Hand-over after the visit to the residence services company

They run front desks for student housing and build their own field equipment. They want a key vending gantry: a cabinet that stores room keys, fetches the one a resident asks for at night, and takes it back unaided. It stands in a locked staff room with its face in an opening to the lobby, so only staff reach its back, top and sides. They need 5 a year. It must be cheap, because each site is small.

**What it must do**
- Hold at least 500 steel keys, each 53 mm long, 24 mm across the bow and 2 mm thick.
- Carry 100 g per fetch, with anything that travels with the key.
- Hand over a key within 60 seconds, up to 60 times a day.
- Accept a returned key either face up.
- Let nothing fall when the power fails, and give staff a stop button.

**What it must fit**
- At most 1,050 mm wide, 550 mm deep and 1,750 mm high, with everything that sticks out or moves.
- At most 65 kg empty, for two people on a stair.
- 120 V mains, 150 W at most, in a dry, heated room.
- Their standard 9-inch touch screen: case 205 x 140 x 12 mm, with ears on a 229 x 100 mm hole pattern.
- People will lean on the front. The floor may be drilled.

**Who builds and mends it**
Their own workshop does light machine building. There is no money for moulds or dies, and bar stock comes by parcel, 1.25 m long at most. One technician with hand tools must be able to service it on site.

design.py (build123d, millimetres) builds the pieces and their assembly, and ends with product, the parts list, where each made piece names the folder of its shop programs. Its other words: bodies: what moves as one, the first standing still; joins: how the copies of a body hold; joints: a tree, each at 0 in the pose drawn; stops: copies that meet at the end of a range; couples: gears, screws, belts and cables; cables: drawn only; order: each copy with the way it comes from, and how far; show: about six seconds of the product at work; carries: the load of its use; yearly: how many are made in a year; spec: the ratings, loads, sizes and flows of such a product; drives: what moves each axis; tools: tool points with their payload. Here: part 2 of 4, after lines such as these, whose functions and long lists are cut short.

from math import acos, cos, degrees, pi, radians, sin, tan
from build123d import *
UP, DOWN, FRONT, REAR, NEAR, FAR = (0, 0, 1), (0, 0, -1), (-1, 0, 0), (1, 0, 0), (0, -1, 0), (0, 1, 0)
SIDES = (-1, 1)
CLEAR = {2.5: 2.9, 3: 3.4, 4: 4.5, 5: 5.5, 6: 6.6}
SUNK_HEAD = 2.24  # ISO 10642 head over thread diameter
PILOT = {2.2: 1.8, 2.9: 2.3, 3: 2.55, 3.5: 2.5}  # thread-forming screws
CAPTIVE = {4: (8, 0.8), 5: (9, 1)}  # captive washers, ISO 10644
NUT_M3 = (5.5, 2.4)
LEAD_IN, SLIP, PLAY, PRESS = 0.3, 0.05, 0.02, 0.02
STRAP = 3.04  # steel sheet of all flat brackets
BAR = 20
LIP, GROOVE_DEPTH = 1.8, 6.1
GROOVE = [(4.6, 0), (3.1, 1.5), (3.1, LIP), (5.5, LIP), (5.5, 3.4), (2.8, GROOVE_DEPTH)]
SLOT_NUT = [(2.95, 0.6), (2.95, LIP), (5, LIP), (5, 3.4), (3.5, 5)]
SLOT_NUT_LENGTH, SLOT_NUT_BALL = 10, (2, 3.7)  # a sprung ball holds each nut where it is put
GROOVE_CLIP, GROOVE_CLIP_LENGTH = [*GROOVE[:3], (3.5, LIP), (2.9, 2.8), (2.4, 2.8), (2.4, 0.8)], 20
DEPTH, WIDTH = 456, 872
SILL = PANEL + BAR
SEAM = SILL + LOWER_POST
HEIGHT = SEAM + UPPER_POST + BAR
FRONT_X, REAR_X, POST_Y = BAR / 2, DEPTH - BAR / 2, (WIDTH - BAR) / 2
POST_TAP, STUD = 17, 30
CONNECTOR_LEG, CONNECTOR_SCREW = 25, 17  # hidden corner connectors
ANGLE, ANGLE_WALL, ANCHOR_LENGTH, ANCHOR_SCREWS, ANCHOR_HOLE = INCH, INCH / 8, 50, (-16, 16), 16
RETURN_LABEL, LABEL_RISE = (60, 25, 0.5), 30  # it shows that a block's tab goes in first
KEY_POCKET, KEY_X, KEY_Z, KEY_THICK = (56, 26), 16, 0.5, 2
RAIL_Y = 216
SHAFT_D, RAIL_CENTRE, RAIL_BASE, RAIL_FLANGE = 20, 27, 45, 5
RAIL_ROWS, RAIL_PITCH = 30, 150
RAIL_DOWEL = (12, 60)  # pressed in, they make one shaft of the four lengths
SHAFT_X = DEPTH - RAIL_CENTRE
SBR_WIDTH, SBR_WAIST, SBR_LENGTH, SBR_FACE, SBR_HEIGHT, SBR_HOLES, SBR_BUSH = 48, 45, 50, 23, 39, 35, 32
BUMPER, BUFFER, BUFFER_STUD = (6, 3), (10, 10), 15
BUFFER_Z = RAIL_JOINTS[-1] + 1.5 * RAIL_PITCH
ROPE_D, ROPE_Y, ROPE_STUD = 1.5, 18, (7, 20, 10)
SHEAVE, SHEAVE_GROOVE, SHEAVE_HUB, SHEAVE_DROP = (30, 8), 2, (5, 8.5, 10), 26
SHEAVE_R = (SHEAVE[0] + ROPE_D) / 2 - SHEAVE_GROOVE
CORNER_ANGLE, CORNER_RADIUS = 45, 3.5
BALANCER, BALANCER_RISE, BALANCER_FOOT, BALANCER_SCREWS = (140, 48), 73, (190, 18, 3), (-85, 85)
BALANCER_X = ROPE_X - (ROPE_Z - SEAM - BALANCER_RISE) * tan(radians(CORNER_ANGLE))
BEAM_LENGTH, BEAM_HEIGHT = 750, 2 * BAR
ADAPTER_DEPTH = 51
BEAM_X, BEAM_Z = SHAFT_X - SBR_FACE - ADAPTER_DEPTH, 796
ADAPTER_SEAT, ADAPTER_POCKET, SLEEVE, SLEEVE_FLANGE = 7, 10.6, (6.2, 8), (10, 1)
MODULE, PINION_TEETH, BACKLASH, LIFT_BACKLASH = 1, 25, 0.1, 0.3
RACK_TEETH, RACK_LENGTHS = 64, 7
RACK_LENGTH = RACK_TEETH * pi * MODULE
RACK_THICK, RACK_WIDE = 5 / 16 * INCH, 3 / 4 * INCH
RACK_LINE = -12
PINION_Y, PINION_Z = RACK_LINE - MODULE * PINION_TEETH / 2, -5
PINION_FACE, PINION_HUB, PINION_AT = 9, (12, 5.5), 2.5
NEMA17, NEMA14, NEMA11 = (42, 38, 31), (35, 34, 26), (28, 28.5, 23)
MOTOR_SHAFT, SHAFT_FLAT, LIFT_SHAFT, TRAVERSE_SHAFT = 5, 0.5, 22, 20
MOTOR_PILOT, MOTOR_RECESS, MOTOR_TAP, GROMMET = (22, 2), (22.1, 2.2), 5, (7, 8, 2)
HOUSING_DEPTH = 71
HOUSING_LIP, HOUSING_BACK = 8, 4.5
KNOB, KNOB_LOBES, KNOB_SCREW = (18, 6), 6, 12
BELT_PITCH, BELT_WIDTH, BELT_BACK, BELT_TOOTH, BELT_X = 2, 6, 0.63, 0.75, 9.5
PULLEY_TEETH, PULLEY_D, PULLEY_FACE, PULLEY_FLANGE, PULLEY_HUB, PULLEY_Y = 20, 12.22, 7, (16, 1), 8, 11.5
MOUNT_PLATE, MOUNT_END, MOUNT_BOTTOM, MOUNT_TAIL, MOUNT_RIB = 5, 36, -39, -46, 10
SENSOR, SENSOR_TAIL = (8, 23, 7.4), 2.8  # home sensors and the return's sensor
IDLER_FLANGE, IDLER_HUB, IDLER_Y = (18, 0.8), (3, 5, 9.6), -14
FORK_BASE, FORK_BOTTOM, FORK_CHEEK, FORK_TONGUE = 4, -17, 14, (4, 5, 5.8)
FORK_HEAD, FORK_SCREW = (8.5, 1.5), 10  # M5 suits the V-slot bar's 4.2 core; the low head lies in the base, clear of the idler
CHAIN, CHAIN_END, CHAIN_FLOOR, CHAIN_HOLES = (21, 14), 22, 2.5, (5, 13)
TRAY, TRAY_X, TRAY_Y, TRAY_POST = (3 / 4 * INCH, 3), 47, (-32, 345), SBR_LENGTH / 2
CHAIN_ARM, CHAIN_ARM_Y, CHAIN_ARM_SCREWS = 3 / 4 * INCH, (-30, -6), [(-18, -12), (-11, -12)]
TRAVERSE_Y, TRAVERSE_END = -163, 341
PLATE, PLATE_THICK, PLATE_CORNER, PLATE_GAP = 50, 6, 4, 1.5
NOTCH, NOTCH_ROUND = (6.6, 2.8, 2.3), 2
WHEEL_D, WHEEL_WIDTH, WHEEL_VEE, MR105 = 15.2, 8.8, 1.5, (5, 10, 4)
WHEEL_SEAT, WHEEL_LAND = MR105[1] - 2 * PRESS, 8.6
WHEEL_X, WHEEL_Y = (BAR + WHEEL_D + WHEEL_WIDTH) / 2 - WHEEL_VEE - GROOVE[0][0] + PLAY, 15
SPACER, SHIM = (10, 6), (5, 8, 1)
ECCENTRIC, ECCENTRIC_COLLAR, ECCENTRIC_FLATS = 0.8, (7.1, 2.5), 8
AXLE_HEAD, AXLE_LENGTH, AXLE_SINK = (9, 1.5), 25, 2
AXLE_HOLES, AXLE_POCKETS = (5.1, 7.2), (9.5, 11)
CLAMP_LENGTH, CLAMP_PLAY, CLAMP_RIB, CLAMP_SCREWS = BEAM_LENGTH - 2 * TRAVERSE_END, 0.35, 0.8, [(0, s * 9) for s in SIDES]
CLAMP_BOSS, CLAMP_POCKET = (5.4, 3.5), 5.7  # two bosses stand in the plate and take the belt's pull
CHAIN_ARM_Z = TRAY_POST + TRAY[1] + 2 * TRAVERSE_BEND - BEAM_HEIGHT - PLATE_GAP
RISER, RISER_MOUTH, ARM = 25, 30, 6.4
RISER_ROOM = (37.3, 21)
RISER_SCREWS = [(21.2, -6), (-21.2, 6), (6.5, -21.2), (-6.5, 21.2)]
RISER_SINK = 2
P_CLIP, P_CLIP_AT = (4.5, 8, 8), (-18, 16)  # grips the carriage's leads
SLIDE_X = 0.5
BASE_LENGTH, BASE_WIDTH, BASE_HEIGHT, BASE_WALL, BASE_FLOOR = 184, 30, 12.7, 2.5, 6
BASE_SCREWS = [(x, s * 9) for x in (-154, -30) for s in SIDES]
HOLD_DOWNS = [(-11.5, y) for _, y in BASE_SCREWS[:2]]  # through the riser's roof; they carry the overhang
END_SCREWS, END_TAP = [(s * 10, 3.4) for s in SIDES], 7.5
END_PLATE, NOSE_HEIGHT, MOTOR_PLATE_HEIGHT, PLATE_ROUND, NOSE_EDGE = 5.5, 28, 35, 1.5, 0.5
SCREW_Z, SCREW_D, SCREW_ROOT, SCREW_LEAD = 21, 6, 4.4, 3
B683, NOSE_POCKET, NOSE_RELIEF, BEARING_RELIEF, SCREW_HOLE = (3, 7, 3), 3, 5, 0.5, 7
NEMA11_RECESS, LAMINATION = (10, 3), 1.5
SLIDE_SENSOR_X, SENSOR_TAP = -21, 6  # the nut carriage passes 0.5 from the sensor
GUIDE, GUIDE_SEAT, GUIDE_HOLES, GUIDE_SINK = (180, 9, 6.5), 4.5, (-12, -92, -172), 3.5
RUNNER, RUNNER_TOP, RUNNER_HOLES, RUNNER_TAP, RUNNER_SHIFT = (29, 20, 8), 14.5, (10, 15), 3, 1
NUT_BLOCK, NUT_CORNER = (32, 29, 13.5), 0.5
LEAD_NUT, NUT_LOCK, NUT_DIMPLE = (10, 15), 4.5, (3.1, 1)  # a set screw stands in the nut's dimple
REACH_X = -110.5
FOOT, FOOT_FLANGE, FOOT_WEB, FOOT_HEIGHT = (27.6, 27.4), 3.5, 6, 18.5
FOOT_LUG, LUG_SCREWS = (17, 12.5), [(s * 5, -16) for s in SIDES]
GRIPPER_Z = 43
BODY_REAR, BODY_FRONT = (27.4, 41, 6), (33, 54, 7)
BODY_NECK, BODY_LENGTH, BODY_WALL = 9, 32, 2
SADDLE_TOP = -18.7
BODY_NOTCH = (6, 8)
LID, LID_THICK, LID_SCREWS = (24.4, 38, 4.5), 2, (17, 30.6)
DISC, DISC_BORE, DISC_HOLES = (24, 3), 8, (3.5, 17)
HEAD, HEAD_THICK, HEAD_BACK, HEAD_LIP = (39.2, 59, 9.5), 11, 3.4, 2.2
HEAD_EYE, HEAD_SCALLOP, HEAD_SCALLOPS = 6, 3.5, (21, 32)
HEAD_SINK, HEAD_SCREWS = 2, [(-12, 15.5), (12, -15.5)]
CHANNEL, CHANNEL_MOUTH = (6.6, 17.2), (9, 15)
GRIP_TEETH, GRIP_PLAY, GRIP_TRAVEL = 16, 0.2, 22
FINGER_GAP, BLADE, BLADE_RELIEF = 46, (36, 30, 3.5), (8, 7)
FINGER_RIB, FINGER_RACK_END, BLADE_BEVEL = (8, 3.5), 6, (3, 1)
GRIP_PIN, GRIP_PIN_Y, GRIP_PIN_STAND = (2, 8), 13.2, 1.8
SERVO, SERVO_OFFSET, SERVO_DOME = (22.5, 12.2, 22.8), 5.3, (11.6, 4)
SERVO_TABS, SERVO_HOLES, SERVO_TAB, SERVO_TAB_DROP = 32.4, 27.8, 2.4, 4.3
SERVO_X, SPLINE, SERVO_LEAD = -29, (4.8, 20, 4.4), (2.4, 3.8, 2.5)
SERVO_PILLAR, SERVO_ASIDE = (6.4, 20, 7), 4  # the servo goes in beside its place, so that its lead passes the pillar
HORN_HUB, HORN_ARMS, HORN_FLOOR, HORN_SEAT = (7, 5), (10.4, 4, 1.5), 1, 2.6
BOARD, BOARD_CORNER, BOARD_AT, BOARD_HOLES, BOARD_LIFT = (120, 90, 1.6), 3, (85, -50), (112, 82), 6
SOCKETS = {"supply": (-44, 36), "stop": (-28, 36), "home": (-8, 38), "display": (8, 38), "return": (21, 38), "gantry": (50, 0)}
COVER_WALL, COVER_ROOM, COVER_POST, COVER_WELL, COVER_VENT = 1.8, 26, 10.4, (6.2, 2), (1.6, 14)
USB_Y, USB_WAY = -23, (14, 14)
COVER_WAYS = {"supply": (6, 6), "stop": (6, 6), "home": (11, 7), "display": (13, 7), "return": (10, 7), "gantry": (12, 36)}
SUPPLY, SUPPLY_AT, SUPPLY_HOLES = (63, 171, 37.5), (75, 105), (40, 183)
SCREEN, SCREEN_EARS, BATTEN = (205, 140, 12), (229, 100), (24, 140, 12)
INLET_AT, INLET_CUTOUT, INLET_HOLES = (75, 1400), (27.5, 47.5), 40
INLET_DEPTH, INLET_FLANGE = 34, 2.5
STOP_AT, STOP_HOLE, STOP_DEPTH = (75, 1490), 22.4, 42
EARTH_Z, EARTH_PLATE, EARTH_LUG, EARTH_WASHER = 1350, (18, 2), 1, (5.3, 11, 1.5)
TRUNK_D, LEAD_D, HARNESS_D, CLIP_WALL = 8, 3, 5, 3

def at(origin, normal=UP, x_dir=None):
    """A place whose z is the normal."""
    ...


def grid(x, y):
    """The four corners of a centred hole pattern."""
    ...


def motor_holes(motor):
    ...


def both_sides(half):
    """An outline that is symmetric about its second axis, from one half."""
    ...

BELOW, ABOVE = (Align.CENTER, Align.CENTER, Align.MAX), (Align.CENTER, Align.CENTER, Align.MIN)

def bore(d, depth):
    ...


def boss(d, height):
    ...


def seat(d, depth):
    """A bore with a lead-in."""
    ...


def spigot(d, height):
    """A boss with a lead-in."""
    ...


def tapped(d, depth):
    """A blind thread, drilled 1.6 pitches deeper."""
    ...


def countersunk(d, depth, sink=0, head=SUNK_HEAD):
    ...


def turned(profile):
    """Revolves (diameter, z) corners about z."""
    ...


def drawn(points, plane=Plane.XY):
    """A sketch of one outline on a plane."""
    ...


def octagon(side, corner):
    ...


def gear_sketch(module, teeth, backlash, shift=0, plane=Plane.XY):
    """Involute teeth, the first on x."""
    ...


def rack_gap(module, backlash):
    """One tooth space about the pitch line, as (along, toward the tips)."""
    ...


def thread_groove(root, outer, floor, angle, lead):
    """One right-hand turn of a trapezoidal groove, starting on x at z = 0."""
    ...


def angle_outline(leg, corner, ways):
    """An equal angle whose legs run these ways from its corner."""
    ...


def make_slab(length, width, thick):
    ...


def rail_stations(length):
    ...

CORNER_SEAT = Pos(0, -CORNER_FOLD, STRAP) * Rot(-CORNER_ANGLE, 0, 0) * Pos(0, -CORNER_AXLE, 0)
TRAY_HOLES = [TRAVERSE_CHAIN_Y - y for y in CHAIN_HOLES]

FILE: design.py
def make_idler_fork():
    """Its origin is on the beam's front face, at the near end of the upper groove; its base stops the carriage."""
    with BuildPart() as fork:
        with BuildSketch(Plane.YZ):
            with Locations((IDLER_Y / 2, 0)):
                Rectangle(-IDLER_Y, FORK_CHEEK)
            with Locations((IDLER_Y, 0)):
                Circle(FORK_CHEEK / 2)
                Circle(CLEAR[3] / 2, mode=Mode.SUBTRACT)
        extrude(amount=BAR)
        with Locations((BELT_X, 0, 0)):
            Box(IDLER_HUB[2], 2 * BAR + FORK_CHEEK, FORK_CHEEK, mode=Mode.SUBTRACT)
        with Locations((0, 0, BAR / 2)):
            Box(BAR, FORK_BASE, BAR / 2 - FORK_BOTTOM, align=(Align.MIN, Align.MAX, Align.MAX))
        with Locations((0, 0, 0), (BAR - FORK_TONGUE[0], 0, 0)):
            Box(*FORK_TONGUE, align=(Align.MIN, Align.MIN, Align.CENTER))
        with Locations(*[(BELT_X, 0, s * PULLEY_D / 2) for s in SIDES]):
            Box(PULLEY_FACE, FORK_BASE, 3.2 * BELT_TOOTH, align=(Align.CENTER, Align.MAX, Align.CENTER), mode=Mode.SUBTRACT)
        with Locations((BELT_X, -FORK_BASE, 0)):
            Box(IDLER_HUB[2], FORK_HEAD[1], FORK_CHEEK, align=(Align.CENTER, Align.MIN, Align.CENTER), mode=Mode.SUBTRACT)
        with Locations(at((BAR / 2, -FORK_BASE, 0), NEAR)):
            bore(CLEAR[5], FORK_BASE)
    return fork.part


def make_belt_clamp():
    """Its origin is the carriage plate's; it fills the top groove, less its running play."""
    neck, lip, floor = GROOVE[2][0] - CLAMP_PLAY, -PLATE_GAP - LIP - CLAMP_PLAY, -PLATE_GAP - GROOVE_DEPTH + CLAMP_PLAY
    sole, wide = GROOVE[5][0] - CLAMP_PLAY / 2, GROOVE[4][0] - 2 * CLAMP_PLAY
    land, front = PULLEY_D / 2 - PLATE_GAP - BAR / 2, BELT_X - (BAR + BELT_WIDTH) / 2
    spine, jaw, roof = front + BELT_WIDTH + 0.1, land - BELT_TOOTH, land + BELT_BACK + 0.1
    with BuildPart() as clamp:
        extrude(drawn([(-neck, 0), (neck, 0), (neck, lip), (wide, lip), (wide, floor + wide - sole), (sole, floor), (-sole, floor),
                       (front, floor - sole - front), (front, jaw), (spine, jaw), (spine, roof), (-neck, roof)], Plane.XZ), CLAMP_LENGTH / 2, both=True)
        with BuildSketch(Plane.XY.offset(jaw)):
            with Locations(((front + spine) / 2, 0)):
                with GridLocations(0, BELT_PITCH, 1, CLAMP_LENGTH // BELT_PITCH):
                    Rectangle(spine - front, CLAMP_RIB)
        extrude(amount=BELT_TOOTH)
        with Locations(*CLAMP_SCREWS):
            boss(*CLAMP_BOSS)
            with Locations((0, 0, CLAMP_BOSS[1])):
                bore(PILOT[2.2], CLAMP_BOSS[1] - roof)
        # The heads of two of the riser's screws pass its flanks
        with Locations(*RISER_SCREWS[2:]):
            bore(3 * RISER_SINK + 0.4, -floor)
    return clamp.part


CHAIN_ARM_X = TRAY_X - (BAR + PLATE) / 2


def make_chain_arm():
    """Its origin is its corner, on the riser's rear face."""
    with BuildPart() as arm:
        extrude(drawn(angle_outline(CHAIN_ARM, (0, 0), (1, -1)), Plane.XZ.offset(-CHAIN_ARM_Y[0])), CHAIN_ARM_Y[1] - CHAIN_ARM_Y[0], dir=FAR)
        with Locations(*[(CHAIN_ARM_X, y, 0) for y in TRAY_HOLES], *[at((0, y, z), FRONT) for y, z in CHAIN_ARM_SCREWS]):
            bore(CLEAR[3], ANGLE_WALL)
    return arm.part


FIXED_AXLES = [(-WHEEL_X, s * WHEEL_Y) for s in SIDES]
ECCENTRIC_HOLES = [(WHEEL_X, s * (WHEEL_Y + ECCENTRIC)) for s in SIDES]


def notch_sketch(plane):
    """The round-backed notches in the middle of both flanks."""
    with BuildSketch(plane) as notches:
        with GridLocations(0, PLATE, 1, 2):
            RectangleRounded(NOTCH[0], 2 * NOTCH[1], NOTCH_ROUND)
    return notches.sketch


def make_carriage_plate():
    with BuildPart() as plate:
        with BuildSketch():
            RectangleRounded(PLATE, PLATE, PLATE_CORNER)
        extrude(amount=PLATE_THICK)
        extrude(notch_sketch(Plane.XY.offset(PLATE_THICK)), -NOTCH[2], mode=Mode.SUBTRACT)
        with Locations((0, 0, PLATE_THICK)):
            for spots, hole, pocket in zip((FIXED_AXLES, ECCENTRIC_HOLES), AXLE_HOLES, AXLE_POCKETS):
                with Locations(*spots):
                    bore(hole, PLATE_THICK)
                    bore(pocket, AXLE_SINK)
            with Locations(*CLAMP_SCREWS):
                bore(2.5, PLATE_THICK)
        with Locations(*[at((x, y, 0), DOWN) for x, y in CLAMP_SCREWS]):
            bore(CLAMP_POCKET, CLAMP_BOSS[1])
        with Locations(*[at((x, y, 0), DOWN) for x, y in RISER_SCREWS]):
            countersunk(3, PLATE_THICK, head=RISER_SINK)
    return plate.part


def make_v_wheel():
    half, land = WHEEL_WIDTH / 2, SHIM[2] / 2
    side = [(WHEEL_LAND, land), (WHEEL_SEAT, land), (WHEEL_SEAT, half - LEAD_IN), (WHEEL_SEAT + 2 * LEAD_IN, half),
            (WHEEL_D - 2 * WHEEL_VEE, half), (WHEEL_D, half - WHEEL_VEE)]
    with BuildPart() as wheel:
        turned(side + [(d, -z) for d, z in reversed(side)])
    return wheel.part


def make_riser():
    """It stands on the carriage plate; the arm under the slide is part of it."""
    with BuildPart() as riser:
        with BuildSketch():
            RectangleRounded(PLATE, PLATE, PLATE_CORNER)
        extrude(amount=RISER)
        with BuildSketch(Plane.XY.offset(RISER)):
            with Locations((SLIDE_X, 0)):
                Rectangle(BASE_LENGTH, BASE_WIDTH, align=(Align.MAX, Align.CENTER))
        extrude(amount=-ARM)
        extrude(notch_sketch(Plane.XY), RISER, mode=Mode.SUBTRACT)
        with Locations(at((0, 0, 0), DOWN)):
            bore(*RISER_ROOM)
        # Under the slide the mouth is roofed over
        with BuildSketch():
            Circle(RISER_MOUTH / 2)
            Rectangle(RISER_MOUTH, RISER_MOUTH, align=(Align.MAX, Align.CENTER), mode=Mode.SUBTRACT)
        extrude(amount=RISER, mode=Mode.SUBTRACT)
        with Locations(*[at((SLIDE_X + x, y, RISER_ROOM[1]), DOWN) for x, y in HOLD_DOWNS]):
            countersunk(3, RISER - RISER_ROOM[1])
        with Locations(*[at((x, y, 0), DOWN) for x, y in RISER_SCREWS]):
            bore(PILOT[3], 12)
        with Locations(*[at((SLIDE_X + x, y, RISER - ARM), DOWN) for x, y in BASE_SCREWS]):
            countersunk(3, ARM)
        with Locations(*[(SLIDE_X + x, 0, RISER) for x in GUIDE_HOLES]):
            bore(CLEAR[4], 1.2)  # room for the tips of the guide's screws
        with Locations(at((P_CLIP_AT[0], PLATE / 2, P_CLIP_AT[1]), FAR),
                       *[at((PLATE / 2, y, CHAIN_ARM_Z - PLATE_THICK + z), REAR) for y, z in CHAIN_ARM_SCREWS]):
            bore(PILOT[2.9], 8.5)
    return riser.part


# ---------------------------------------------------------------- reach

def base_outline():
    half, seat = BASE_WIDTH / 2, GUIDE[1] / 2 + 0.1
    return both_sides([(half, 0), (half, BASE_HEIGHT), (half - BASE_WALL, BASE_HEIGHT),
                       (half - BASE_WALL, BASE_FLOOR), (seat, BASE_FLOOR), (seat, GUIDE_SEAT)])


def make_slide_base():
    with BuildPart() as base:
        extrude(drawn(base_outline(), Plane.YZ), BASE_LENGTH, dir=FRONT)
        with Locations(*[at((x, y, 0), DOWN) for x, y in BASE_SCREWS + HOLD_DOWNS + [(x, 0) for x in GUIDE_HOLES]]):
            bore(3, BASE_FLOOR)
        with Locations(*[at((x, y, z), way) for x, way in ((0, REAR), (-BASE_LENGTH, FRONT)) for y, z in END_SCREWS]):
            tapped(2.5, END_TAP)
        with Locations(at((SLIDE_SENSOR_X, BASE_WIDTH / 2, BASE_FLOOR / 2), FAR)):
            tapped(3, SENSOR_TAP)
    return base.part


def make_nose_plate():
    """Its outer face is z = 0, and y is up."""
    with BuildPart() as plate:
        with BuildSketch():
            RectangleRounded(BASE_WIDTH, NOSE_HEIGHT, PLATE_ROUND / 2, align=(Align.CENTER, Align.MIN))
        extrude(amount=END_PLATE)
        chamfer(plate.edges().filter_by(Plane.XY), NOSE_EDGE)
        with Locations((0, SCREW_Z, END_PLATE)):
            seat(B683[1] + PLAY, NOSE_POCKET)
            bore(NOSE_RELIEF, NOSE_POCKET + BEARING_RELIEF)
        with Locations(*[at((x, y, 0), DOWN) for x, y in END_SCREWS]):
            countersunk(2.5, END_PLATE)
    return plate.part


def make_motor_plate():
    """Its outer face is z = 0, and y is up."""
    with BuildPart() as plate:
        with BuildSketch():
            RectangleRounded(BASE_WIDTH, MOTOR_PLATE_HEIGHT, PLATE_ROUND, align=(Align.CENTER, Align.MIN))
        extrude(amount=END_PLATE)
        # NEMA 11 face
        with Locations(at((0, SCREW_Z, 0), DOWN)):
            seat(*MOTOR_RECESS)
            bore(SCREW_HOLE, END_PLATE)
            with Locations(*motor_holes(NEMA11)):
                bore(2.5, END_PLATE)
        with Locations(*[at((x, y, 0), DOWN) for x, y in END_SCREWS]):
            countersunk(2.5, END_PLATE)
    return plate.part


RUNNER_SCREWS = [(RUNNER_SHIFT + x, y) for x, y in grid(*RUNNER_HOLES)]
NUT_Z = SCREW_Z - RUNNER_TOP


def make_nut_carriage():
    with BuildPart() as carriage:
        with BuildSketch():
            RectangleRounded(*NUT_BLOCK[:2], NUT_CORNER)
        extrude(amount=NUT_BLOCK[2])
        with Locations(at((NUT_BLOCK[0] / 2, 0, NUT_Z), REAR)):
            seat(LEAD_NUT[0] + PLAY, LEAD_NUT[1])
            bore(CLEAR[6], NUT_BLOCK[0])
        with Locations(at((NUT_BLOCK[0] / 2 - NUT_LOCK, NUT_BLOCK[1] / 2, NUT_Z), FAR)):
            bore(3, NUT_BLOCK[1] / 2)
        with Locations(*RUNNER_SCREWS):
            Hole(CLEAR[3] / 2)
    return carriage.part


# ---------------------------------------------------------------- gripper

def section_at(x, size, inset=0):
    """A rounded section across the gripper."""
    width, height, corner = size
    with BuildSketch(Plane.YZ.offset(x)) as section:
        RectangleRounded(width - 2 * inset, height - 2 * inset, corner - inset)
    return section.sketch


def make_gripper_foot():
    """Its origin is the middle of its sole."""
    with BuildPart() as foot:
        with BuildSketch():
            Rectangle(*FOOT)
        extrude(amount=FOOT_FLANGE)
        with BuildSketch(Plane.YZ.offset(-FOOT[0] / 2)):
            Rectangle(FOOT[1], FOOT_HEIGHT, align=(Align.CENTER, Align.MIN))
            Rectangle(FOOT_LUG[0], FOOT_HEIGHT + FOOT_LUG[1], align=(Align.CENTER, Align.MIN))
            with Locations(*[(y, GRIPPER_Z + z) for y, z in LUG_SCREWS]):
                Circle(CLEAR[3] / 2, mode=Mode.SUBTRACT)
        extrude(amount=FOOT_WEB)
        with Locations(*[(x, y, FOOT_FLANGE) for x, y in RUNNER_SCREWS]):
            countersunk(3, FOOT_FLANGE)
    return foot.part


SADDLE = FOOT_HEIGHT - GRIPPER_Z
LUG_BACK = FOOT_WEB - FOOT[0]
GRIP_PINS = [(s * GRIP_PIN_Y, 0) for s in SIDES]
SERVO_SCREWS = [(0, SERVO_OFFSET + s * SERVO_HOLES / 2) for s in SIDES]
SERVO_SEAT = SERVO_X + SERVO_TAB_DROP + SERVO_TAB


def make_gripper_body():
    with BuildPart() as body:
        extrude(section_at(0, BODY_REAR), -BODY_NECK)
        loft([section_at(-BODY_NECK, BODY_REAR), section_at(-BODY_LENGTH, BODY_FRONT)])
        with BuildSketch(Plane.XY.offset(SADDLE)):
            Rectangle(*FOOT, align=(Align.MAX, Align.CENTER))
        extrude(amount=SADDLE_TOP - SADDLE)
        with BuildPart(mode=Mode.SUBTRACT):
            extrude(section_at(0, BODY_REAR, BODY_WALL), -BODY_NECK)
            loft([section_at(-BODY_NECK, BODY_REAR, BODY_WALL), section_at(-BODY_LENGTH, BODY_FRONT, BODY_WALL)])
            # Two pillars stay standing for the servo's tabs
            with BuildSketch(Plane.YZ.offset(SERVO_SEAT)):
                flank = SERVO_ASIDE - SERVO_LEAD[1] / 2 - GRIP_PLAY
                with Locations(*[(flank, SERVO_OFFSET + s * (SERVO[2] / 2 + GRIP_PLAY + SERVO_PILLAR[1] / 2)) for s in SIDES]):
                    Rectangle(*SERVO_PILLAR[:2], align=(Align.MAX, Align.CENTER))
            extrude(amount=SERVO_PILLAR[2], mode=Mode.SUBTRACT)
        # Wall that the foot's lug is screwed to
        with BuildSketch(Plane.YZ.offset(LUG_BACK)):
            with Locations((0, SADDLE)):
                Rectangle(FOOT_LUG[0], FOOT_LUG[1], align=(Align.CENTER, Align.MIN))
        extrude(amount=9)
        # Bosses for the lid's screws, the head's screws and its pins
        with BuildSketch(Plane.YZ):
            with Locations(*grid(LID_SCREWS[0] + 1.4, LID_SCREWS[1] + 1.4)):
                RectangleRounded(5.6, 6, 2.4)
        extrude(amount=-BODY_NECK)
        with BuildSketch(Plane.YZ.offset(-BODY_LENGTH)):
            with Locations(*[(y * 1.04, z) for y, z in HEAD_SCREWS], *[(y * 0.98, z) for y, z in GRIP_PINS]):
                RectangleRounded(5.4, 6, 1)
        extrude(amount=7)
        extrude(section_at(0, LID, -GRIP_PLAY / 2), -LID_THICK, mode=Mode.SUBTRACT)
        with BuildSketch(Plane.XY.offset(SADDLE)):
            with Locations((LUG_BACK, 0)):
                Rectangle(FOOT_WEB + GRIP_PLAY, FOOT_LUG[0] + 2 * GRIP_PLAY, align=(Align.MAX, Align.CENTER))
        extrude(amount=FOOT_LUG[1], mode=Mode.SUBTRACT)
        with BuildSketch(Plane.XY.offset(SADDLE)):
            Rectangle(FOOT[0] + GRIP_PLAY, BODY_FRONT[0], align=(Align.MAX, Align.CENTER))
        extrude(amount=-FOOT_FLANGE, mode=Mode.SUBTRACT)
        with BuildSketch(Plane.XZ):
            Rectangle(2 * BODY_NOTCH[0], BODY_NOTCH[1])
        extrude(amount=BODY_REAR[0], both=True, mode=Mode.SUBTRACT)
        with Locations(*[at((0, y, z), REAR) for y, z in grid(*LID_SCREWS)]):
            bore(PILOT[2.2], BODY_NECK - 1.2)
        with Locations(*[at((LUG_BACK, y, z), FRONT) for y, z in LUG_SCREWS]):
            bore(PILOT[2.9], 8)
        with Locations(*[at((-BODY_LENGTH, y, z), FRONT) for y, z in HEAD_SCREWS]):
            bore(PILOT[2.2], 5.8)
        with Locations(*[at((-BODY_LENGTH, y, z), FRONT) for y, z in GRIP_PINS]):
            bore(GRIP_PIN[0] + GRIP_PLAY, GRIP_PIN[1] - GRIP_PIN_STAND - HEAD_BACK + GRIP_PLAY)
        with Locations(*[at((SERVO_SEAT, y, z), FRONT) for y, z in SERVO_SCREWS]):
            bore(PILOT[2.2], SERVO_PILLAR[2])
    return body.part


def make_gripper_lid():
    with BuildPart() as lid:
        extrude(section_at(0, LID), -LID_THICK)
        with Locations(at((0, 0, 0), REAR)):
            Cone(DISC[0] / 2, DISC[0] / 2 - 1, DISC[1], align=ABOVE)
        with Locations(at((DISC[1], 0, 0), REAR)):
            bore(DISC_BORE, DISC[1])
        with Locations(*[at((DISC[1], 0, s * DISC_HOLES[1] / 2), REAR) for s in SIDES]):
            bore(DISC_HOLES[0], DISC[1])
        with Locations(*[at((0, y, z), REAR) for y, z in grid(*LID_SCREWS)]):
            bore(2.5, LID_THICK)
    return lid.part


HEAD_FRONT = -BODY_LENGTH - HEAD_THICK
CHANNEL_X = (HEAD_FRONT + HEAD_LIP, -BODY_LENGTH - HEAD_BACK)
GRIP_RADIUS = MODULE * GRIP_TEETH / 2


def make_gripper_head():
    with BuildPart() as head:
        extrude(section_at(-BODY_LENGTH, HEAD), -HEAD_THICK)
        # A T-channel for each finger
        for s in SIDES:
            channel = [(HEAD_FRONT, CHANNEL_MOUTH[0]), (CHANNEL_X[0], CHANNEL_MOUTH[0]), (CHANNEL_X[0], CHANNEL[0]), (CHANNEL_X[1], CHANNEL[0]),
                       (CHANNEL_X[1], CHANNEL[1]), (CHANNEL_X[0], CHANNEL[1]), (CHANNEL_X[0], CHANNEL_MOUTH[1]), (HEAD_FRONT, CHANNEL_MOUTH[1])]
            extrude(drawn([(x, s * y) for x, y in channel]), HEAD[1], both=True, mode=Mode.SUBTRACT)
        with Locations(at((CHANNEL_X[0], 0, 0), FRONT)):
            bore(2 * (GRIP_RADIUS + MODULE) + 0.6, HEAD_THICK - HEAD_LIP)
        with Locations(at((HEAD_FRONT, 0, 0), FRONT)):
            bore(HEAD_EYE, HEAD_LIP)
        with Locations(*[at((HEAD_FRONT, y, z), FRONT) for y, z in grid(*HEAD_SCALLOPS)]):
            bore(2 * HEAD_SCALLOP, HEAD_LIP)
        with Locations(*[at((CHANNEL_X[1], y, z), FRONT) for y, z in HEAD_SCREWS]):
            bore(4.6, HEAD_SINK)
            bore(2.5, HEAD_BACK)
        with Locations(*[at((CHANNEL_X[1], y, z), FRONT) for y, z in GRIP_PINS]):
            bore(GRIP_PIN[0] + GRIP_PLAY / 2, HEAD_BACK)
    return head.part

def make_finger():
    """The lower finger; the upper one is the same, turned about x."""
    length, width, thick = BLADE
    root, top, sole = HEAD_FRONT - GRIP_PLAY, -FINGER_GAP / 2, -FINGER_GAP / 2 - thick - FINGER_RIB[1]
    tip, rack = HEAD_FRONT - length, (CHANNEL_X[0] + GRIP_PLAY, CHANNEL_X[1] - GRIP_PLAY)
    with BuildPart() as finger:
        # Rib, with a round nose
        with BuildSketch(Plane.YZ.offset(root)):
            with Locations((-width / 2, sole)):
                Rectangle(FINGER_RIB[0], top - sole, align=Align.MIN)
        extrude(amount=tip - root)
        fillet(finger.edges().filter_by(Axis.Y).group_by(Axis.X)[0].sort_by(Axis.Z)[0], FINGER_RIB[1] + 2)
        chamfer(finger.edges().filter_by(Axis.X).group_by(Axis.Z)[0], FINGER_RIB[1] / 2)
        # Blade, bevelled at its tip and along its free edge
        run, rise = BLADE_BEVEL
        extrude(drawn([(root, top), (tip, top), (tip, top - thick + rise), (tip + run, top - thick), (root, top - thick)], Plane.XZ), width / 2, both=True)
        extrude(drawn([(width / 2, top - thick), (width / 2, top - thick + rise), (width / 2 - run, top - thick)], Plane.YZ.offset(root)),
                length, dir=FRONT, mode=Mode.SUBTRACT)
        with BuildSketch(Plane.XY.offset(top)):
            with Locations((root, width / 2)):
                Rectangle(*BLADE_RELIEF, align=Align.MAX)
        extrude(amount=-thick, mode=Mode.SUBTRACT)
        # Stem and rack
        with BuildSketch(Plane.YZ.offset(rack[0])):
            with Locations((GRIP_PLAY - CHANNEL_MOUTH[1], sole)):
                Rectangle(CHANNEL_MOUTH[1] - CHANNEL_MOUTH[0] - 2 * GRIP_PLAY, top - sole, align=Align.MIN)
        extrude(amount=root - rack[0])
        with BuildSketch(Plane.YZ.offset(rack[0])):
            with Locations((GRIP_PLAY - CHANNEL[1], sole)):
                Rectangle(CHANNEL[1] - GRIP_PLAY - GRIP_RADIUS + MODULE, FINGER_RACK_END - sole, align=Align.MIN)
            chamfer(vertices().group_by(Axis.Y)[0].sort_by(Axis.X)[0], 2)
            with Locations(*[(-GRIP_RADIUS, k * pi * MODULE) for k in range(-8, 3)]):
                Polygon(*[(v, u) for u, v in rack_gap(MODULE, BACKLASH)], align=None, mode=Mode.SUBTRACT)
        extrude(amount=rack[1] - rack[0])
        # Groove for the stop pin
        with BuildSketch(Plane.YZ.offset(rack[1])):
            with Locations((-GRIP_PIN_Y, -GRIP_TRAVEL / 2)):
                Rectangle(GRIP_PIN[0] + 0.8, GRIP_TRAVEL + GRIP_PIN[0])
        extrude(amount=-2, mode=Mode.SUBTRACT)
    return finger.part


def spline_outline():
    d, teeth, _ = SPLINE
    return [((d / 2 - 0.25 * (k % 2)) * cos(k * pi / teeth), (d / 2 - 0.25 * (k % 2)) * sin(k * pi / teeth)) for k in range(2 * teeth)]


GRIP_FACE = CHANNEL_X[1] - CHANNEL_X[0] - 2 * GRIP_PLAY
SPLINE_END = SERVO_X - SERVO_DOME[1] - SPLINE[2]


def make_gripper_pinion():
    """Along z, toward the fingertips, from the end of the servo's spline. The servo's own horn lies in its pocket and drives it."""
    back = SPLINE_END - CHANNEL_X[1] + GRIP_PLAY
    with BuildPart() as pinion:
        extrude(gear_sketch(MODULE, GRIP_TEETH, BACKLASH, plane=Plane.XY.offset(back)), GRIP_FACE)
        with BuildSketch(Plane.XY.offset(back)):
            Circle((HORN_HUB[0] + GRIP_PLAY) / 2)
            SlotOverall(HORN_ARMS[0] + 2 * GRIP_PLAY, HORN_ARMS[1] + GRIP_PLAY)
        extrude(amount=HORN_FLOOR - back, mode=Mode.SUBTRACT)
        Hole(CLEAR[2.5] / 2)
        with Locations((0, 0, back + GRIP_FACE)):
            bore(5.4, back + GRIP_FACE - HORN_SEAT)
    return pinion.part


# ---------------------------------------------------------------- electrics

COVER_TOP = BOARD[2] + COVER_ROOM + COVER_WALL


def make_board_cover():
    """Its origin is the board's, whose screws also hold it; the plugs stand in the openings of its roof."""
    length, width, rim = BOARD[0] + 2, BOARD[1] + 2, 0.5 - BOARD_LIFT
    with BuildPart() as cover:
        with BuildSketch(Plane.XY.offset(rim)):
            RectangleRounded(length + 2 * COVER_WALL, width + 2 * COVER_WALL, BOARD_CORNER + COVER_WALL)
        extrude(amount=COVER_TOP - rim)
        with BuildSketch(Plane.XY.offset(rim)):
            RectangleRounded(length, width, BOARD_CORNER)
        extrude(amount=COVER_TOP - COVER_WALL - rim, mode=Mode.SUBTRACT)
        with Locations(*[(x, y, BOARD[2]) for x, y in grid(*BOARD_HOLES)]):
            Box(COVER_POST, COVER_POST, COVER_ROOM, align=ABOVE)
        with Locations(*[(x, y, COVER_TOP) for x, y in grid(*BOARD_HOLES)]):
            bore(COVER_WELL[0], COVER_TOP - BOARD[2] - COVER_WELL[1])
            bore(CLEAR[3], COVER_TOP)
        with BuildSketch(Plane.XY.offset(COVER_TOP)):
            for name, size in COVER_WAYS.items():
                with Locations(SOCKETS[name]):
                    RectangleRounded(*size, 1)
            with Locations((BOARD[0] / 6, -BOARD[1] / 12)), GridLocations(0, 3 * COVER_VENT[0], 1, 13):
                Rectangle(*reversed(COVER_VENT))
        extrude(amount=-COVER_WALL, mode=Mode.SUBTRACT)
        # Air comes in through both ends and leaves over the drivers
        with BuildSketch(Plane.YZ):
            with Locations((BOARD[1] / 9, COVER_VENT[1] / 2)), GridLocations(3 * COVER_VENT[0], 0, 9, 1):
                Rectangle(*COVER_VENT)
        extrude(amount=length, both=True, mode=Mode.SUBTRACT)
        # The controller's USB socket faces the panel
        with BuildSketch(Plane.YZ):
            with Locations((USB_Y, BOARD[2] + 2.5)):
                Rectangle(*USB_WAY)
        extrude(amount=-length, mode=Mode.SUBTRACT)
    return cover.part


def make_controller_board():
    with BuildPart() as board:
        with BuildSketch():
            RectangleRounded(*BOARD[:2], BOARD_CORNER)
            with Locations(*grid(*BOARD_HOLES)):
                Circle(1.6, mode=Mode.SUBTRACT)
        extrude(amount=BOARD[2])
    return board.part


# ---------------------------------------------------------------- bought parts

def make_screw(d, length, head, socket=None, top=0, seat=0):
    """A screw from its head's (diameter, z) corners; the shank points to -z."""
    with BuildPart() as screw:
        turned([(0, -length), (0.76 * d, -length), (d, 0.12 * d - length), (d, seat), *head, (0, top)])
        with BuildSketch(Plane.XY.offset(top)):
            RegularPolygon((socket or 0.62 * d) / 2, 6, major_radius=False)
        extrude(amount=-0.35 * d, mode=Mode.SUBTRACT)
    return screw.part


def make_cap_screw(d, length):
    head = {2.5: 4.5, 3: 5.5, 4: 7, 5: 8.5, 6: 10}[d]
    return make_screw(d, length, [(head, 0), (head, 0.9 * d), (0.9 * head, d)], 0.8 * d, top=d)


def make_washer_screw(d, length, low=False):
    """A socket screw with a captive washer, whose underside is z = 0."""
    washer, thick = CAPTIVE[d]
    head = [(1.9 * d, 0), (1.6 * d, 0.33 * d), (0.9 * d, 0.55 * d)] if low else [(1.7 * d, 0), (1.7 * d, 0.9 * d), (1.55 * d, d)]
    return make_screw(d, length - thick, [(washer, 0), (washer, thick), *[(u, v + thick) for u, v in head]], top=head[-1][1] + thick)


def make_button_screw(d, length):
    return make_screw(d, length, [(1.9 * d, 0), (1.9 * d, 0.08 * d), (1.6 * d, 0.33 * d), (0.9 * d, 0.55 * d)], top=0.55 * d)


def make_sunk_screw(d, length, head=SUNK_HEAD):
    return make_screw(d, length, [(head * d, 0)], seat=(1 - head) * d / 2)


def make_pan_screw(d, length, head, height):
    return make_screw(d, length, [(head, 0), (head, 0.5 * height), (0.65 * head, height)], top=height)


def make_set_screw(d, length):
    return make_screw(d, length, [], d / 2)


def make_hex_screw(d, length, flats, height):
    with BuildPart() as screw:
        turned([(0, -length), (0.76 * d, -length), (d, 0.12 * d - length), (d, 0), (0, 0)])
        with BuildSketch():
            RegularPolygon(flats / 2, 6, major_radius=False)
        extrude(amount=height)
    return screw.part


def make_knob():
    with BuildPart() as knob:
        with BuildSketch():
            Circle(KNOB[0] / 2)
            with PolarLocations(0.6 * KNOB[0], KNOB_LOBES):
                Circle(KNOB[0] / 6, mode=Mode.SUBTRACT)
        extrude(amount=KNOB[1])
        Cylinder(1.5, KNOB_SCREW, align=BELOW)
    return knob.part


def make_standoff():
    with BuildPart() as standoff:
        with BuildSketch():
            RegularPolygon(NUT_M3[0] / 2, 6, major_radius=False)
        extrude(amount=TRAY_POST)
        Hole(1.5)
    return standoff.part


def make_stud():
    with BuildPart() as stud:
        Cylinder(2.5, STUD, align=BELOW)
    return stud.part


def make_tapping_screw(d, length):
    return make_pan_screw(d, length, 1.9 * d, 0.83 * d)


def make_wheel_axle():
    return make_screw(5, AXLE_LENGTH, [(AXLE_HEAD[0], 0), AXLE_HEAD], top=AXLE_HEAD[1])


def make_fork_screw():
    return make_screw(5, FORK_SCREW, [(FORK_HEAD[0], 0), FORK_HEAD], top=FORK_HEAD[1])


def make_pin(d, length):
    with BuildPart() as pin:
        boss(d, length)
        chamfer(pin.edges().filter_by(GeomType.CIRCLE), d / 10)
    return pin.part


def make_ring(inside, outside, height):
    with BuildPart() as ring:
        boss(outside, height)
        Hole(inside / 2)
    return ring.part


def make_sleeve(length):
    """Its flange lies on the plastic; its shank takes the screw's preload."""
    with BuildPart() as sleeve:
        boss(SLEEVE[1], length)
        with Locations((0, 0, length)):
            boss(*SLEEVE_FLANGE)
        Hole(SLEEVE[0] / 2)
    return sleeve.part


def make_nut(d, flats, height, collar=0):
    with BuildPart() as nut:
        with BuildSketch():
            RegularPolygon(flats / 2, 6, major_radius=False)
        extrude(amount=height - collar)
        Cone(flats / 2, flats / 2 + 2 * height, height, align=ABOVE, mode=Mode.INTERSECT)
        boss(0.94 * flats, height)
        Hole(d / 2)
    return nut.part


def make_slot_nut(d):
    """Its origin is on the bar's face, x along the groove."""
    with BuildPart() as nut:
        extrude(drawn([(u, -v) for u, v in both_sides(SLOT_NUT)], Plane.YZ), SLOT_NUT_LENGTH / 2, both=True)
        Hole(d / 2)
        with Locations((SLOT_NUT_BALL[1], 0, PLAY - GROOVE_DEPTH)):
            Cone(SLOT_NUT_BALL[0] / 5, SLOT_NUT_BALL[0] / 2, GROOVE_DEPTH - PLAY - SLOT_NUT[-1][1], align=ABOVE)
    return nut.part


def make_groove_clip():
    """Its origin is on the bar's face, x along the groove."""
    with BuildPart() as clip:
        extrude(drawn([(u, -v) for u, v in both_sides(GROOVE_CLIP)], Plane.YZ), GROOVE_CLIP_LENGTH / 2, both=True)
    return clip.part


def make_corner_connector():
    """One leg lies under z = 0 along x, the other behind x = 0 along z."""
    leg = [(u, -v) for u, v in both_sides([(SLOT_NUT[0][0], 0), *SLOT_NUT[1:]])]
    with BuildPart() as connector:
        extrude(drawn(leg, Plane.YZ), CONNECTOR_LEG, dir=REAR)
        extrude(drawn([(v, u) for u, v in leg]), CONNECTOR_LEG, dir=UP)
        extrude(drawn([(0, 0), (5, 0), (0, 5)], Plane.XZ), SLOT_NUT[0][0], both=True)
        with Locations(at((CONNECTOR_SCREW, 0, 0)), at((0, 0, CONNECTOR_SCREW), REAR)):
            bore(4, GROOVE_DEPTH)
    return connector.part


RING = {B683: 4.3, MR105: 6.8}


def make_inner_ring(size):
    return make_ring(size[0], RING[size], size[2])


def make_outer_ring(size):
    """With its shields, which lie a little below its faces."""
    shield, race, outside, width = RING[size] + 0.1, size[1] - (size[1] - size[0]) / 5, size[1], size[2]
    with BuildPart() as ring:
        turned([(shield, 0.1), (race, 0.1), (race, 0), (outside, 0), (outside, width), (race, width), (race, width - 0.1), (shield, width - 0.1)])
    return ring.part


def make_rail_shaft(length):
    with BuildPart() as shaft:
        boss(SHAFT_D, length)
        chamfer(shaft.edges().filter_by(GeomType.CIRCLE), 0.5)
        with Locations(at((0, 0, 0), DOWN), at((0, 0, length))):
            bore(RAIL_DOWEL[0] - PRESS, RAIL_DOWEL[1] / 2 + 0.5)
        with Locations(*[at((0, SHAFT_D / 2, z), FAR) for z in rail_stations(length)]):
            bore(6, 12)
    return shaft.part


SBR_MOUTH = both_sides([(5.8, 8), (11, SBR_HEIGHT - SBR_FACE + 1)])


def make_rail_block():
    with BuildPart() as block:
        extrude(drawn(both_sides([(SBR_WIDTH / 2, -SBR_FACE), (SBR_WIDTH / 2, 8 - SBR_FACE),
                                  (SBR_WAIST / 2, 9.5 - SBR_FACE), (SBR_WAIST / 2, SBR_HEIGHT - SBR_FACE)])),
                SBR_LENGTH / 2, both=True)
        chamfer(block.edges(), 0.5)
        extrude(drawn(SBR_MOUTH), SBR_LENGTH, both=True, mode=Mode.SUBTRACT)
        Hole(SBR_BUSH / 2 - 0.5)
        Cylinder(SBR_BUSH / 2, SBR_LENGTH - 5, mode=Mode.SUBTRACT)
        with Locations(*[at((x, -SBR_FACE, z), NEAR) for x, z in grid(SBR_HOLES, SBR_HOLES)]):
            bore(6, 13)
        with Locations(at((SBR_WAIST / 2, 0, 0), REAR)):
            bore(5, SBR_WAIST / 2)
    return block.part


def make_ball_bushing():
    with BuildPart() as bushing:
        Cylinder(SBR_BUSH / 2, SBR_LENGTH - 5)
        Hole(SHAFT_D / 2 + PLAY)
        extrude(drawn(SBR_MOUTH), SBR_LENGTH, both=True, mode=Mode.SUBTRACT)
    return bushing.part


def make_bumper():
    with BuildPart() as bumper:
        Cone(BUMPER[0] * 0.42, BUMPER[0] / 2, BUMPER[1], align=BELOW)
    return bumper.part


def make_buffer():
    with BuildPart() as buffer:
        boss(*BUFFER)
        Cylinder(2.5, BUFFER_STUD, align=BELOW)
    return buffer.part


def make_balancer():
    """Its origin is the middle of its foot; the rope leaves its nozzle toward the corner sheave."""
    (d, width), back = BALANCER, BALANCER_FOOT[1] / 2
    with BuildPart() as balancer:
        with Locations(at((0, back, BALANCER_RISE), NEAR)):
            boss(d, width)
        fillet(balancer.edges().filter_by(GeomType.CIRCLE), 3)
        with Locations(at((0, back - width, BALANCER_RISE), NEAR)):
            boss(d / 4, 4)
        with Locations(Pos(0, 0, BALANCER_RISE) * Rot(0, CORNER_ANGLE, 0)):
            boss(10, d / 2 + 8)
        Box(d / 2, BALANCER_FOOT[1] - 6, BALANCER_RISE / 4, align=ABOVE)
        Box(*BALANCER_FOOT, align=ABOVE)
        with Locations(*[(x, 0, BALANCER_FOOT[2]) for x in BALANCER_SCREWS]):
            bore(CLEAR[5], BALANCER_FOOT[2])
    return balancer.part


def make_sheave():
    (d, width), bore_d = SHEAVE, SHEAVE_HUB[1] + 0.1
    side = [(bore_d, width / 2), (d, width / 2), (d, SHEAVE_GROOVE), (d - 2 * SHEAVE_GROOVE, ROPE_D / 2)]
    with BuildPart() as sheave:
        turned(side + [(u, -z) for u, z in reversed(side)])
    return sheave.part


def make_rope_stud():
    d, sleeve, stud = ROPE_STUD
    with BuildPart() as terminal:
        turned([(0, -stud), (5, -stud), (5, 0), (d, 0), (d, sleeve / 4), (d / 2, sleeve / 2), (d / 2, sleeve), (0, sleeve)])
    return terminal.part


def make_stator(motor, corner, waist, through=False):
    """A hybrid stepper's case: two caps and the stack between them. Its face is z = 0 and its shaft points up."""
    side, length, _ = motor
    cap = side / 5
    with BuildPart() as stator:
        extrude(drawn(octagon(side, corner)), -length)
        with BuildSketch(Plane.XY.offset(-cap)):
            Rectangle(side + 1, side + 1)
            Polygon(*octagon(side - 0.4, waist), align=None, mode=Mode.SUBTRACT)
        extrude(amount=2 * cap - length, mode=Mode.SUBTRACT)
        boss(*MOTOR_PILOT)
        with Locations((0, 0, -4)):
            bore(0.55 * side + 0.3, length - 9)
        with Locations((0, 0, MOTOR_PILOT[1])):
            bore(MOTOR_SHAFT + 0.04, length)
        with Locations(*motor_holes(motor)):
            bore(CLEAR[2.5] if through else 3, length if through else MOTOR_TAP)
        if through:
            with Locations(*[at((x, y, -length), DOWN) for x, y in motor_holes(motor)]):
                bore(*NEMA11_RECESS)
            for k in range(1, int((length - 2 * cap) / LAMINATION)):
                with BuildSketch(Plane.XY.offset(-cap - k * LAMINATION)):
                    Rectangle(side + 1, side + 1)
                    Rectangle(side - 0.8, side - 0.8, mode=Mode.SUBTRACT)
                extrude(amount=-LAMINATION / 5, mode=Mode.SUBTRACT)
        else:
            # The leads leave by a grommet on the +x side
            with Locations(at((side / 2, 0, cap / 2 - length), REAR, UP)):
                Box(*GROMMET, align=ABOVE)
    return stator.part


def rotor_core(motor):
    side, length, _ = motor
    turned([(0, 2.5 - length), (MOTOR_SHAFT, 2.5 - length), (MOTOR_SHAFT, 5.2 - length), (0.55 * side, 5.2 - length), (0.55 * side, -4.2), (0, -4.2)])


def make_rotor(motor, shaft):
    """The shaft's flat faces y."""
    with BuildPart() as rotor:
        rotor_core(motor)
        with Locations((0, 0, -5)):
            spigot(MOTOR_SHAFT, shaft + 5)
        with Locations((0, MOTOR_SHAFT / 2 - SHAFT_FLAT, MOTOR_PILOT[1] + 1)):
            Box(MOTOR_SHAFT, 1, shaft, align=(Align.CENTER, Align.MIN, Align.MIN), mode=Mode.SUBTRACT)
    return rotor.part


SCREW_START, SCREW_END = MOTOR_PILOT[1] + 1, END_PLATE + BASE_LENGTH - 0.7


def make_reach_rotor():
    """The rotor's shaft is the Tr6 x 3 lead screw."""
    with BuildPart() as rotor:
        rotor_core(NEMA11)
        turned([(0, -5), (MOTOR_SHAFT, -5), (MOTOR_SHAFT, SCREW_START), (SCREW_D, SCREW_START), (SCREW_D, SCREW_END), (B683[0], SCREW_END),
                (B683[0], END_PLATE + BASE_LENGTH + NOSE_POCKET), (0, END_PLATE + BASE_LENGTH + NOSE_POCKET)])
        groove = thread_groove(SCREW_ROOT, SCREW_D + 0.2, 1.1, 30, SCREW_LEAD)
        with Locations(*[(0, 0, END_PLATE + k * SCREW_LEAD) for k in range(int(BASE_LENGTH / SCREW_LEAD) - 1)]):
            add(groove, mode=Mode.SUBTRACT)
    return rotor.part


def make_lead_nut():
    """Its dimple faces x."""
    with BuildPart() as nut:
        boss(*LEAD_NUT)
        Hole(SCREW_D / 2 + 0.03)
        with Locations(at((LEAD_NUT[0] / 2, 0, NUT_LOCK), REAR)):
            bore(*NUT_DIMPLE)
    return nut.part


PULLEY_LOCK = -(PULLEY_FACE + PULLEY_HUB) / 2


def make_pulley(flange, hub, bore_d):
    """A GT2 pulley about the middle of its teeth, with any hub toward -z."""
    with BuildPart() as pulley:
        with BuildSketch():
            Circle(PULLEY_D / 2)
            with PolarLocations(PULLEY_D / 2, PULLEY_TEETH):
                SlotOverall(2 * BELT_TOOTH, 0.6 * BELT_PITCH, mode=Mode.SUBTRACT)
        extrude(amount=PULLEY_FACE / 2, both=True)
        for way, length in ((UP, flange[1]), (DOWN, hub or flange[1])):
            with Locations(at((0, 0, way[2] * PULLEY_FACE / 2), way)):
                boss(flange[0], length)
        Hole(bore_d / 2)
        if hub:
            with Locations(at((0, flange[0] / 2, PULLEY_LOCK), FAR)):
                bore(3, flange[0] / 2)
    return pulley.part


def make_belt():
    with BuildPart() as belt:
        with BuildSketch(Plane.YZ):
            with Locations(((PULLEY_Y + IDLER_Y) / 2, 0)):
                SlotCenterToCenter(BEAM_LENGTH + PULLEY_Y - IDLER_Y, PULLEY_D + 2 * BELT_BACK)
                SlotCenterToCenter(BEAM_LENGTH + PULLEY_Y - IDLER_Y, PULLEY_D, mode=Mode.SUBTRACT)
        extrude(amount=BELT_WIDTH / 2, both=True)
    return belt.part


def make_chain_end():
    """The chain leaves toward -x; the leads are tied down to the comb at its other end."""
    width, height = CHAIN
    with BuildPart() as end:
        with BuildSketch():
            Rectangle(CHAIN_END, width, align=(Align.MIN, Align.CENTER))
            with Locations(*[(CHAIN_END, y * width / 4) for y in (-1, 0, 1)]):
                Rectangle(5, 2, align=(Align.MAX, Align.CENTER), mode=Mode.SUBTRACT)
            with Locations(*[(x, 0) for x in CHAIN_HOLES]):
                Circle(1.6, mode=Mode.SUBTRACT)
        extrude(amount=CHAIN_FLOOR)
        with Locations(*[(0, s * (width - CHAIN_FLOOR) / 2, 0) for s in SIDES]):
            Box(10, CHAIN_FLOOR, height, align=(Align.MIN, Align.CENTER, Align.MIN))
    return end.part


def make_p_clip():
    """Its screw draws the loop shut on the leads, which run along y."""
    d, width, reach = P_CLIP
    with BuildPart() as clip:
        with Locations((-width / 2, 0, 0)):
            Box(reach + width / 2, width, 2, align=(Align.MIN, Align.CENTER, Align.MIN))
        with Locations(at((reach, 0, d / 2 + 1), FAR)):
            Cylinder(d / 2 + 1, width)
            Hole(d / 2)
        Hole(1.6)
    return clip.part


def make_eccentric():
    with BuildPart() as spacer:
        with BuildSketch():
            RegularPolygon(ECCENTRIC_FLATS / 2, 6, major_radius=False)
        extrude(amount=-SPACER[1])
        with Locations((ECCENTRIC, 0, 0)):
            boss(*ECCENTRIC_COLLAR)
        Hole(2.52)
    return spacer.part


def guide_outline(play=0):
    half, height = GUIDE[1] / 2 + play, GUIDE[2] + play
    return both_sides([(half, 0), (half, 3.5 + play), (half - 0.8, 4.3), (half, 5.1 - play), (half, height)])


def make_guide_rail():
    with BuildPart() as rail:
        extrude(drawn(guide_outline(), Plane.YZ), GUIDE[0] / 2, both=True)
        with Locations(*[(x + BASE_LENGTH / 2, 0, GUIDE[2]) for x in GUIDE_HOLES]):
            bore(3.5, GUIDE[2])
            bore(6, GUIDE_SINK)
    return rail.part


def make_guide_runner():
    """Its origin is on the rail's underside."""
    with BuildPart() as runner:
        with Locations((0, 0, RUNNER_TOP - GUIDE_SEAT)):
            Box(*RUNNER, align=BELOW)
            with Locations(*grid(*RUNNER_HOLES)):
                bore(3, RUNNER_TAP + 1)
        extrude(drawn(guide_outline(0.03), Plane.YZ), RUNNER[0], both=True, mode=Mode.SUBTRACT)
    return runner.part


def make_servo():
    """The case's top is z = 0, on the output's axis."""
    with BuildPart() as servo:
        with Locations((SERVO_OFFSET, 0, 0)):
            Box(SERVO[2], SERVO[1], SERVO[0], align=BELOW)
        with Locations((SERVO_OFFSET, 0, -SERVO_TAB_DROP)):
            Box(SERVO_TABS, SERVO[1], SERVO_TAB, align=BELOW)
        boss(*SERVO_DOME)
        with Locations((SERVO_OFFSET - SERVO[2] / 2, 0, 2 - SERVO[0])):
            Box(*SERVO_LEAD, align=(Align.MAX, Align.CENTER, Align.MIN))
        with Locations((0, 0, SERVO_DOME[1])):
            bore(5.04, 8)
        with Locations(*[(z, 0, -SERVO_TAB_DROP) for _, z in SERVO_SCREWS]):
            bore(2.4, SERVO_TAB)
    return servo.part


def make_servo_output():
    with BuildPart() as output:
        with Locations((0, 0, SERVO_DOME[1])):
            Cylinder(2.5, 7.9, align=BELOW)
        extrude(drawn(spline_outline(), Plane.XY.offset(SERVO_DOME[1])), SPLINE[2])
        with Locations((0, 0, SERVO_DOME[1] + SPLINE[2])):
            bore(2.5, 5)
    return output.part


def make_servo_horn():
    """Its origin is the end of the servo's spline."""
    with BuildPart() as horn:
        with BuildSketch(Plane.XY.offset(HORN_FLOOR)):
            SlotOverall(*HORN_ARMS[:2])
        extrude(amount=-HORN_ARMS[2])
        with Locations((0, 0, HORN_FLOOR)):
            Cylinder(HORN_HUB[0] / 2, HORN_HUB[1], align=BELOW)
        extrude(drawn(spline_outline()), -SPLINE[2], mode=Mode.SUBTRACT)
        Hole(CLEAR[2.5] / 2)
    return horn.part


def make_sensor():
    """It senses at its +y end."""
    with BuildPart() as sensor:
        with BuildSketch():
            with Locations((0, -SENSOR_TAIL)):
                RectangleRounded(*SENSOR[:2], 0.8, align=(Align.CENTER, Align.MIN))
            Circle(1.6, mode=Mode.SUBTRACT)
        extrude(amount=SENSOR[2])
    return sensor.part


def make_return_label():
    return make_slab(*RETURN_LABEL)


def make_display():
    """Its glass is z = 0."""
    with BuildPart() as display:
        Box(*SCREEN, align=ABOVE)
        with BuildSketch(Plane.XY.offset(SCREEN[2])):
            with GridLocations(0, SCREEN_EARS[1], 1, 2):
                SlotCenterToCenter(SCREEN_EARS[0], 14)
            with Locations(*grid(*SCREEN_EARS)):
                Circle(2, mode=Mode.SUBTRACT)
        extrude(amount=2)
    return display.part


def make_power_supply():
    with BuildPart() as supply:
        Box(*SUPPLY, align=ABOVE)
        fillet(supply.edges().group_by(Axis.Z)[-1], 3)
        with BuildSketch():
            RectangleRounded(SUPPLY_HOLES[0] + 12, SUPPLY_HOLES[1] + 8, 3)
            with Locations(*grid(*SUPPLY_HOLES)):
                Circle(1.8, mode=Mode.SUBTRACT)
        extrude(amount=2)
    return supply.part


def make_mains_inlet():
    with BuildPart() as inlet:
        with BuildSketch():
            RectangleRounded(INLET_HOLES + 9, INLET_CUTOUT[1] + 10, 4)
            with GridLocations(INLET_HOLES, 0, 2, 1):
                Circle(1.7, mode=Mode.SUBTRACT)
        extrude(amount=INLET_FLANGE)
        Box(INLET_CUTOUT[0] - 0.6, INLET_CUTOUT[1] - 0.6, INLET_DEPTH, align=BELOW)
        # IEC 60320 C14 socket, and the rocker above it
        extrude(drawn(both_sides([(12, -21), (12, -9), (8, -5)]), Plane.XY.offset(INLET_FLANGE)), -16, mode=Mode.SUBTRACT)
        with Locations((0, 15, INLET_FLANGE)):
            Box(19, 12, 4, align=ABOVE)
    return inlet.part


def make_stop_button():
    with BuildPart() as button:
        turned([(0, -STOP_DEPTH), (20, -STOP_DEPTH), (20, -14), (22, -14), (22, 0), (29, 0),
                (29, 8), (20, 8), (20, 16), (38, 18), (38, 23), (26, 28), (0, 29)])
    return button.part


def make_earth_lug():
    with BuildPart() as lug:
        with BuildSketch():
            Circle(5.5)
            Rectangle(4.5, 16, align=(Align.CENTER, Align.MIN))
            Circle(2.65, mode=Mode.SUBTRACT)
        extrude(amount=EARTH_LUG)
    return lug.part


def make_earth_plate():
    """It bridges the groove; its teeth cut through the anodising."""
    with BuildPart() as plate:
        Box(EARTH_PLATE[0], *EARTH_PLATE, align=ABOVE)
        Hole(2.65)
    return plate.part


def make_cable_clip(d):
    with BuildPart() as clip:
        Box(2 * d + 9, d + 12, 2, align=ABOVE)
        with Locations(at((0, 0, d / 2 + CLIP_WALL), FAR)):
            Cylinder(d / 2 + CLIP_WALL - 0.5, 10)
            Hole(d / 2)
    return clip.part


def make_key():
    with BuildPart() as key:
        with BuildSketch():
            Circle(12)
            Polygon((0, -4), (38, -4), (41, -1), (38, 4), (34, 1.5), (31, 4), (27, 2), (23, 4), (19, 1), (15, 4), (0, 4), align=None)
            with Locations((-7, 0)):
                Circle(2.2, mode=Mode.SUBTRACT)
        extrude(amount=KEY_THICK)
    return key.part


# ---------------------------------------------------------------- places

LIFT = Pos(BEAM_X, 0, BEAM_Z)
HOUSING = LIFT * Pos(0, PINION_Y, 0)
LIFT_MOTOR = HOUSING * at((HOUSING_DEPTH - HOUSING_BACK, 0, PINION_Z), REAR, NEAR)
PINION = LIFT_MOTOR * Pos(0, 0, PINION_AT)
FORK, FITTING = [LIFT * Pos(0, s * BEAM_LENGTH / 2, BEAM_HEIGHT - BAR / 2) for s in SIDES]
TRAVERSE_MOTOR = FITTING * at((BAR + MOUNT_PLATE, PULLEY_Y, 0), FRONT, DOWN)
PULLEY = FITTING * at((BELT_X, PULLEY_Y, 0), FRONT, DOWN)
IDLER = FORK * at((BELT_X, IDLER_Y, 0), REAR)
CARRIAGE = LIFT * Pos(BAR / 2, TRAVERSE_Y, BEAM_HEIGHT + PLATE_GAP)
RISER_AT = CARRIAGE * Pos(0, 0, PLATE_THICK)
CHAIN_ARM_AT = CARRIAGE * Pos(PLATE / 2, 0, CHAIN_ARM_Z)
LEAD_GRIP = RISER_AT * at((P_CLIP_AT[0], PLATE / 2, P_CLIP_AT[1]), FAR, REAR)
SLIDE = RISER_AT * Pos(SLIDE_X, 0, RISER)
NOSE = SLIDE * at((-BASE_LENGTH - END_PLATE, 0, 0), REAR, FAR)
MOTOR_END = SLIDE * at((END_PLATE, 0, 0), FRONT, NEAR)
REACH_MOTOR = MOTOR_END * Pos(0, SCREW_Z, 0)
NUT_CARRIAGE = SLIDE * Pos(REACH_X, 0, RUNNER_TOP)
LEAD_NUT_AT = NUT_CARRIAGE * at((NUT_BLOCK[0] / 2, 0, NUT_Z), FRONT, FAR)
GRIPPER_FOOT = NUT_CARRIAGE * Pos(0, 0, NUT_BLOCK[2])
GRIPPER = GRIPPER_FOOT * Pos(FOOT[0] / 2, 0, GRIPPER_Z)
SERVO_AT = GRIPPER * at((SERVO_X, 0, 0), FRONT, UP)
GRIP_PINION = GRIPPER * at((SPLINE_END, 0, 0), FRONT, UP)
RAILS = [at((SHAFT_X, s * RAIL_Y, 0), UP, NEAR) for s in SIDES]
RAIL_STRAPS = [at((DEPTH, s * RAIL_Y, HEIGHT - BAR / 2), REAR, FAR) for s in SIDES]
STRAP_BOLTS, BUFFERS = [[at((DEPTH - RAIL_FLANGE, s * RAIL_Y + t * RAIL_ROWS / 2, BUFFER_Z), FRONT) for s in SIDES] for t in SIDES]
BLOCKS = [rail * Pos(0, 0, BEAM_Z) for rail in RAILS]
ADAPTERS = [LIFT * Pos(0, s * RAIL_Y, 0) for s in SIDES]
LOWER_SLEEVES, UPPER_SLEEVES = [[adapter * at((ADAPTER_DEPTH, s * SBR_HOLES / 2, row * SBR_HOLES / 2), FRONT)
                                 for adapter in ADAPTERS for s in SIDES] for row in SIDES]
RACKS = [Pos(DEPTH - BAR - RACK_THICK, RACK_LINE, SILL + k * RACK_LENGTH) for k in range(RACK_LENGTHS)]
BALANCER_AT = Pos(BALANCER_X, POST_Y, SEAM)
SHEAVE_BRACKETS = [at((DEPTH - BAR, y, HEIGHT - BAR / 2), FRONT, NEAR) for y in (ROPE_Y + SHEAVE_R, POST_Y - SHEAVE_R)]
SHEAVE_SEATS = [SHEAVE_BRACKETS[0] * Pos(0, -SHEAVE_DROP, STRAP), SHEAVE_BRACKETS[1] * CORNER_SEAT]
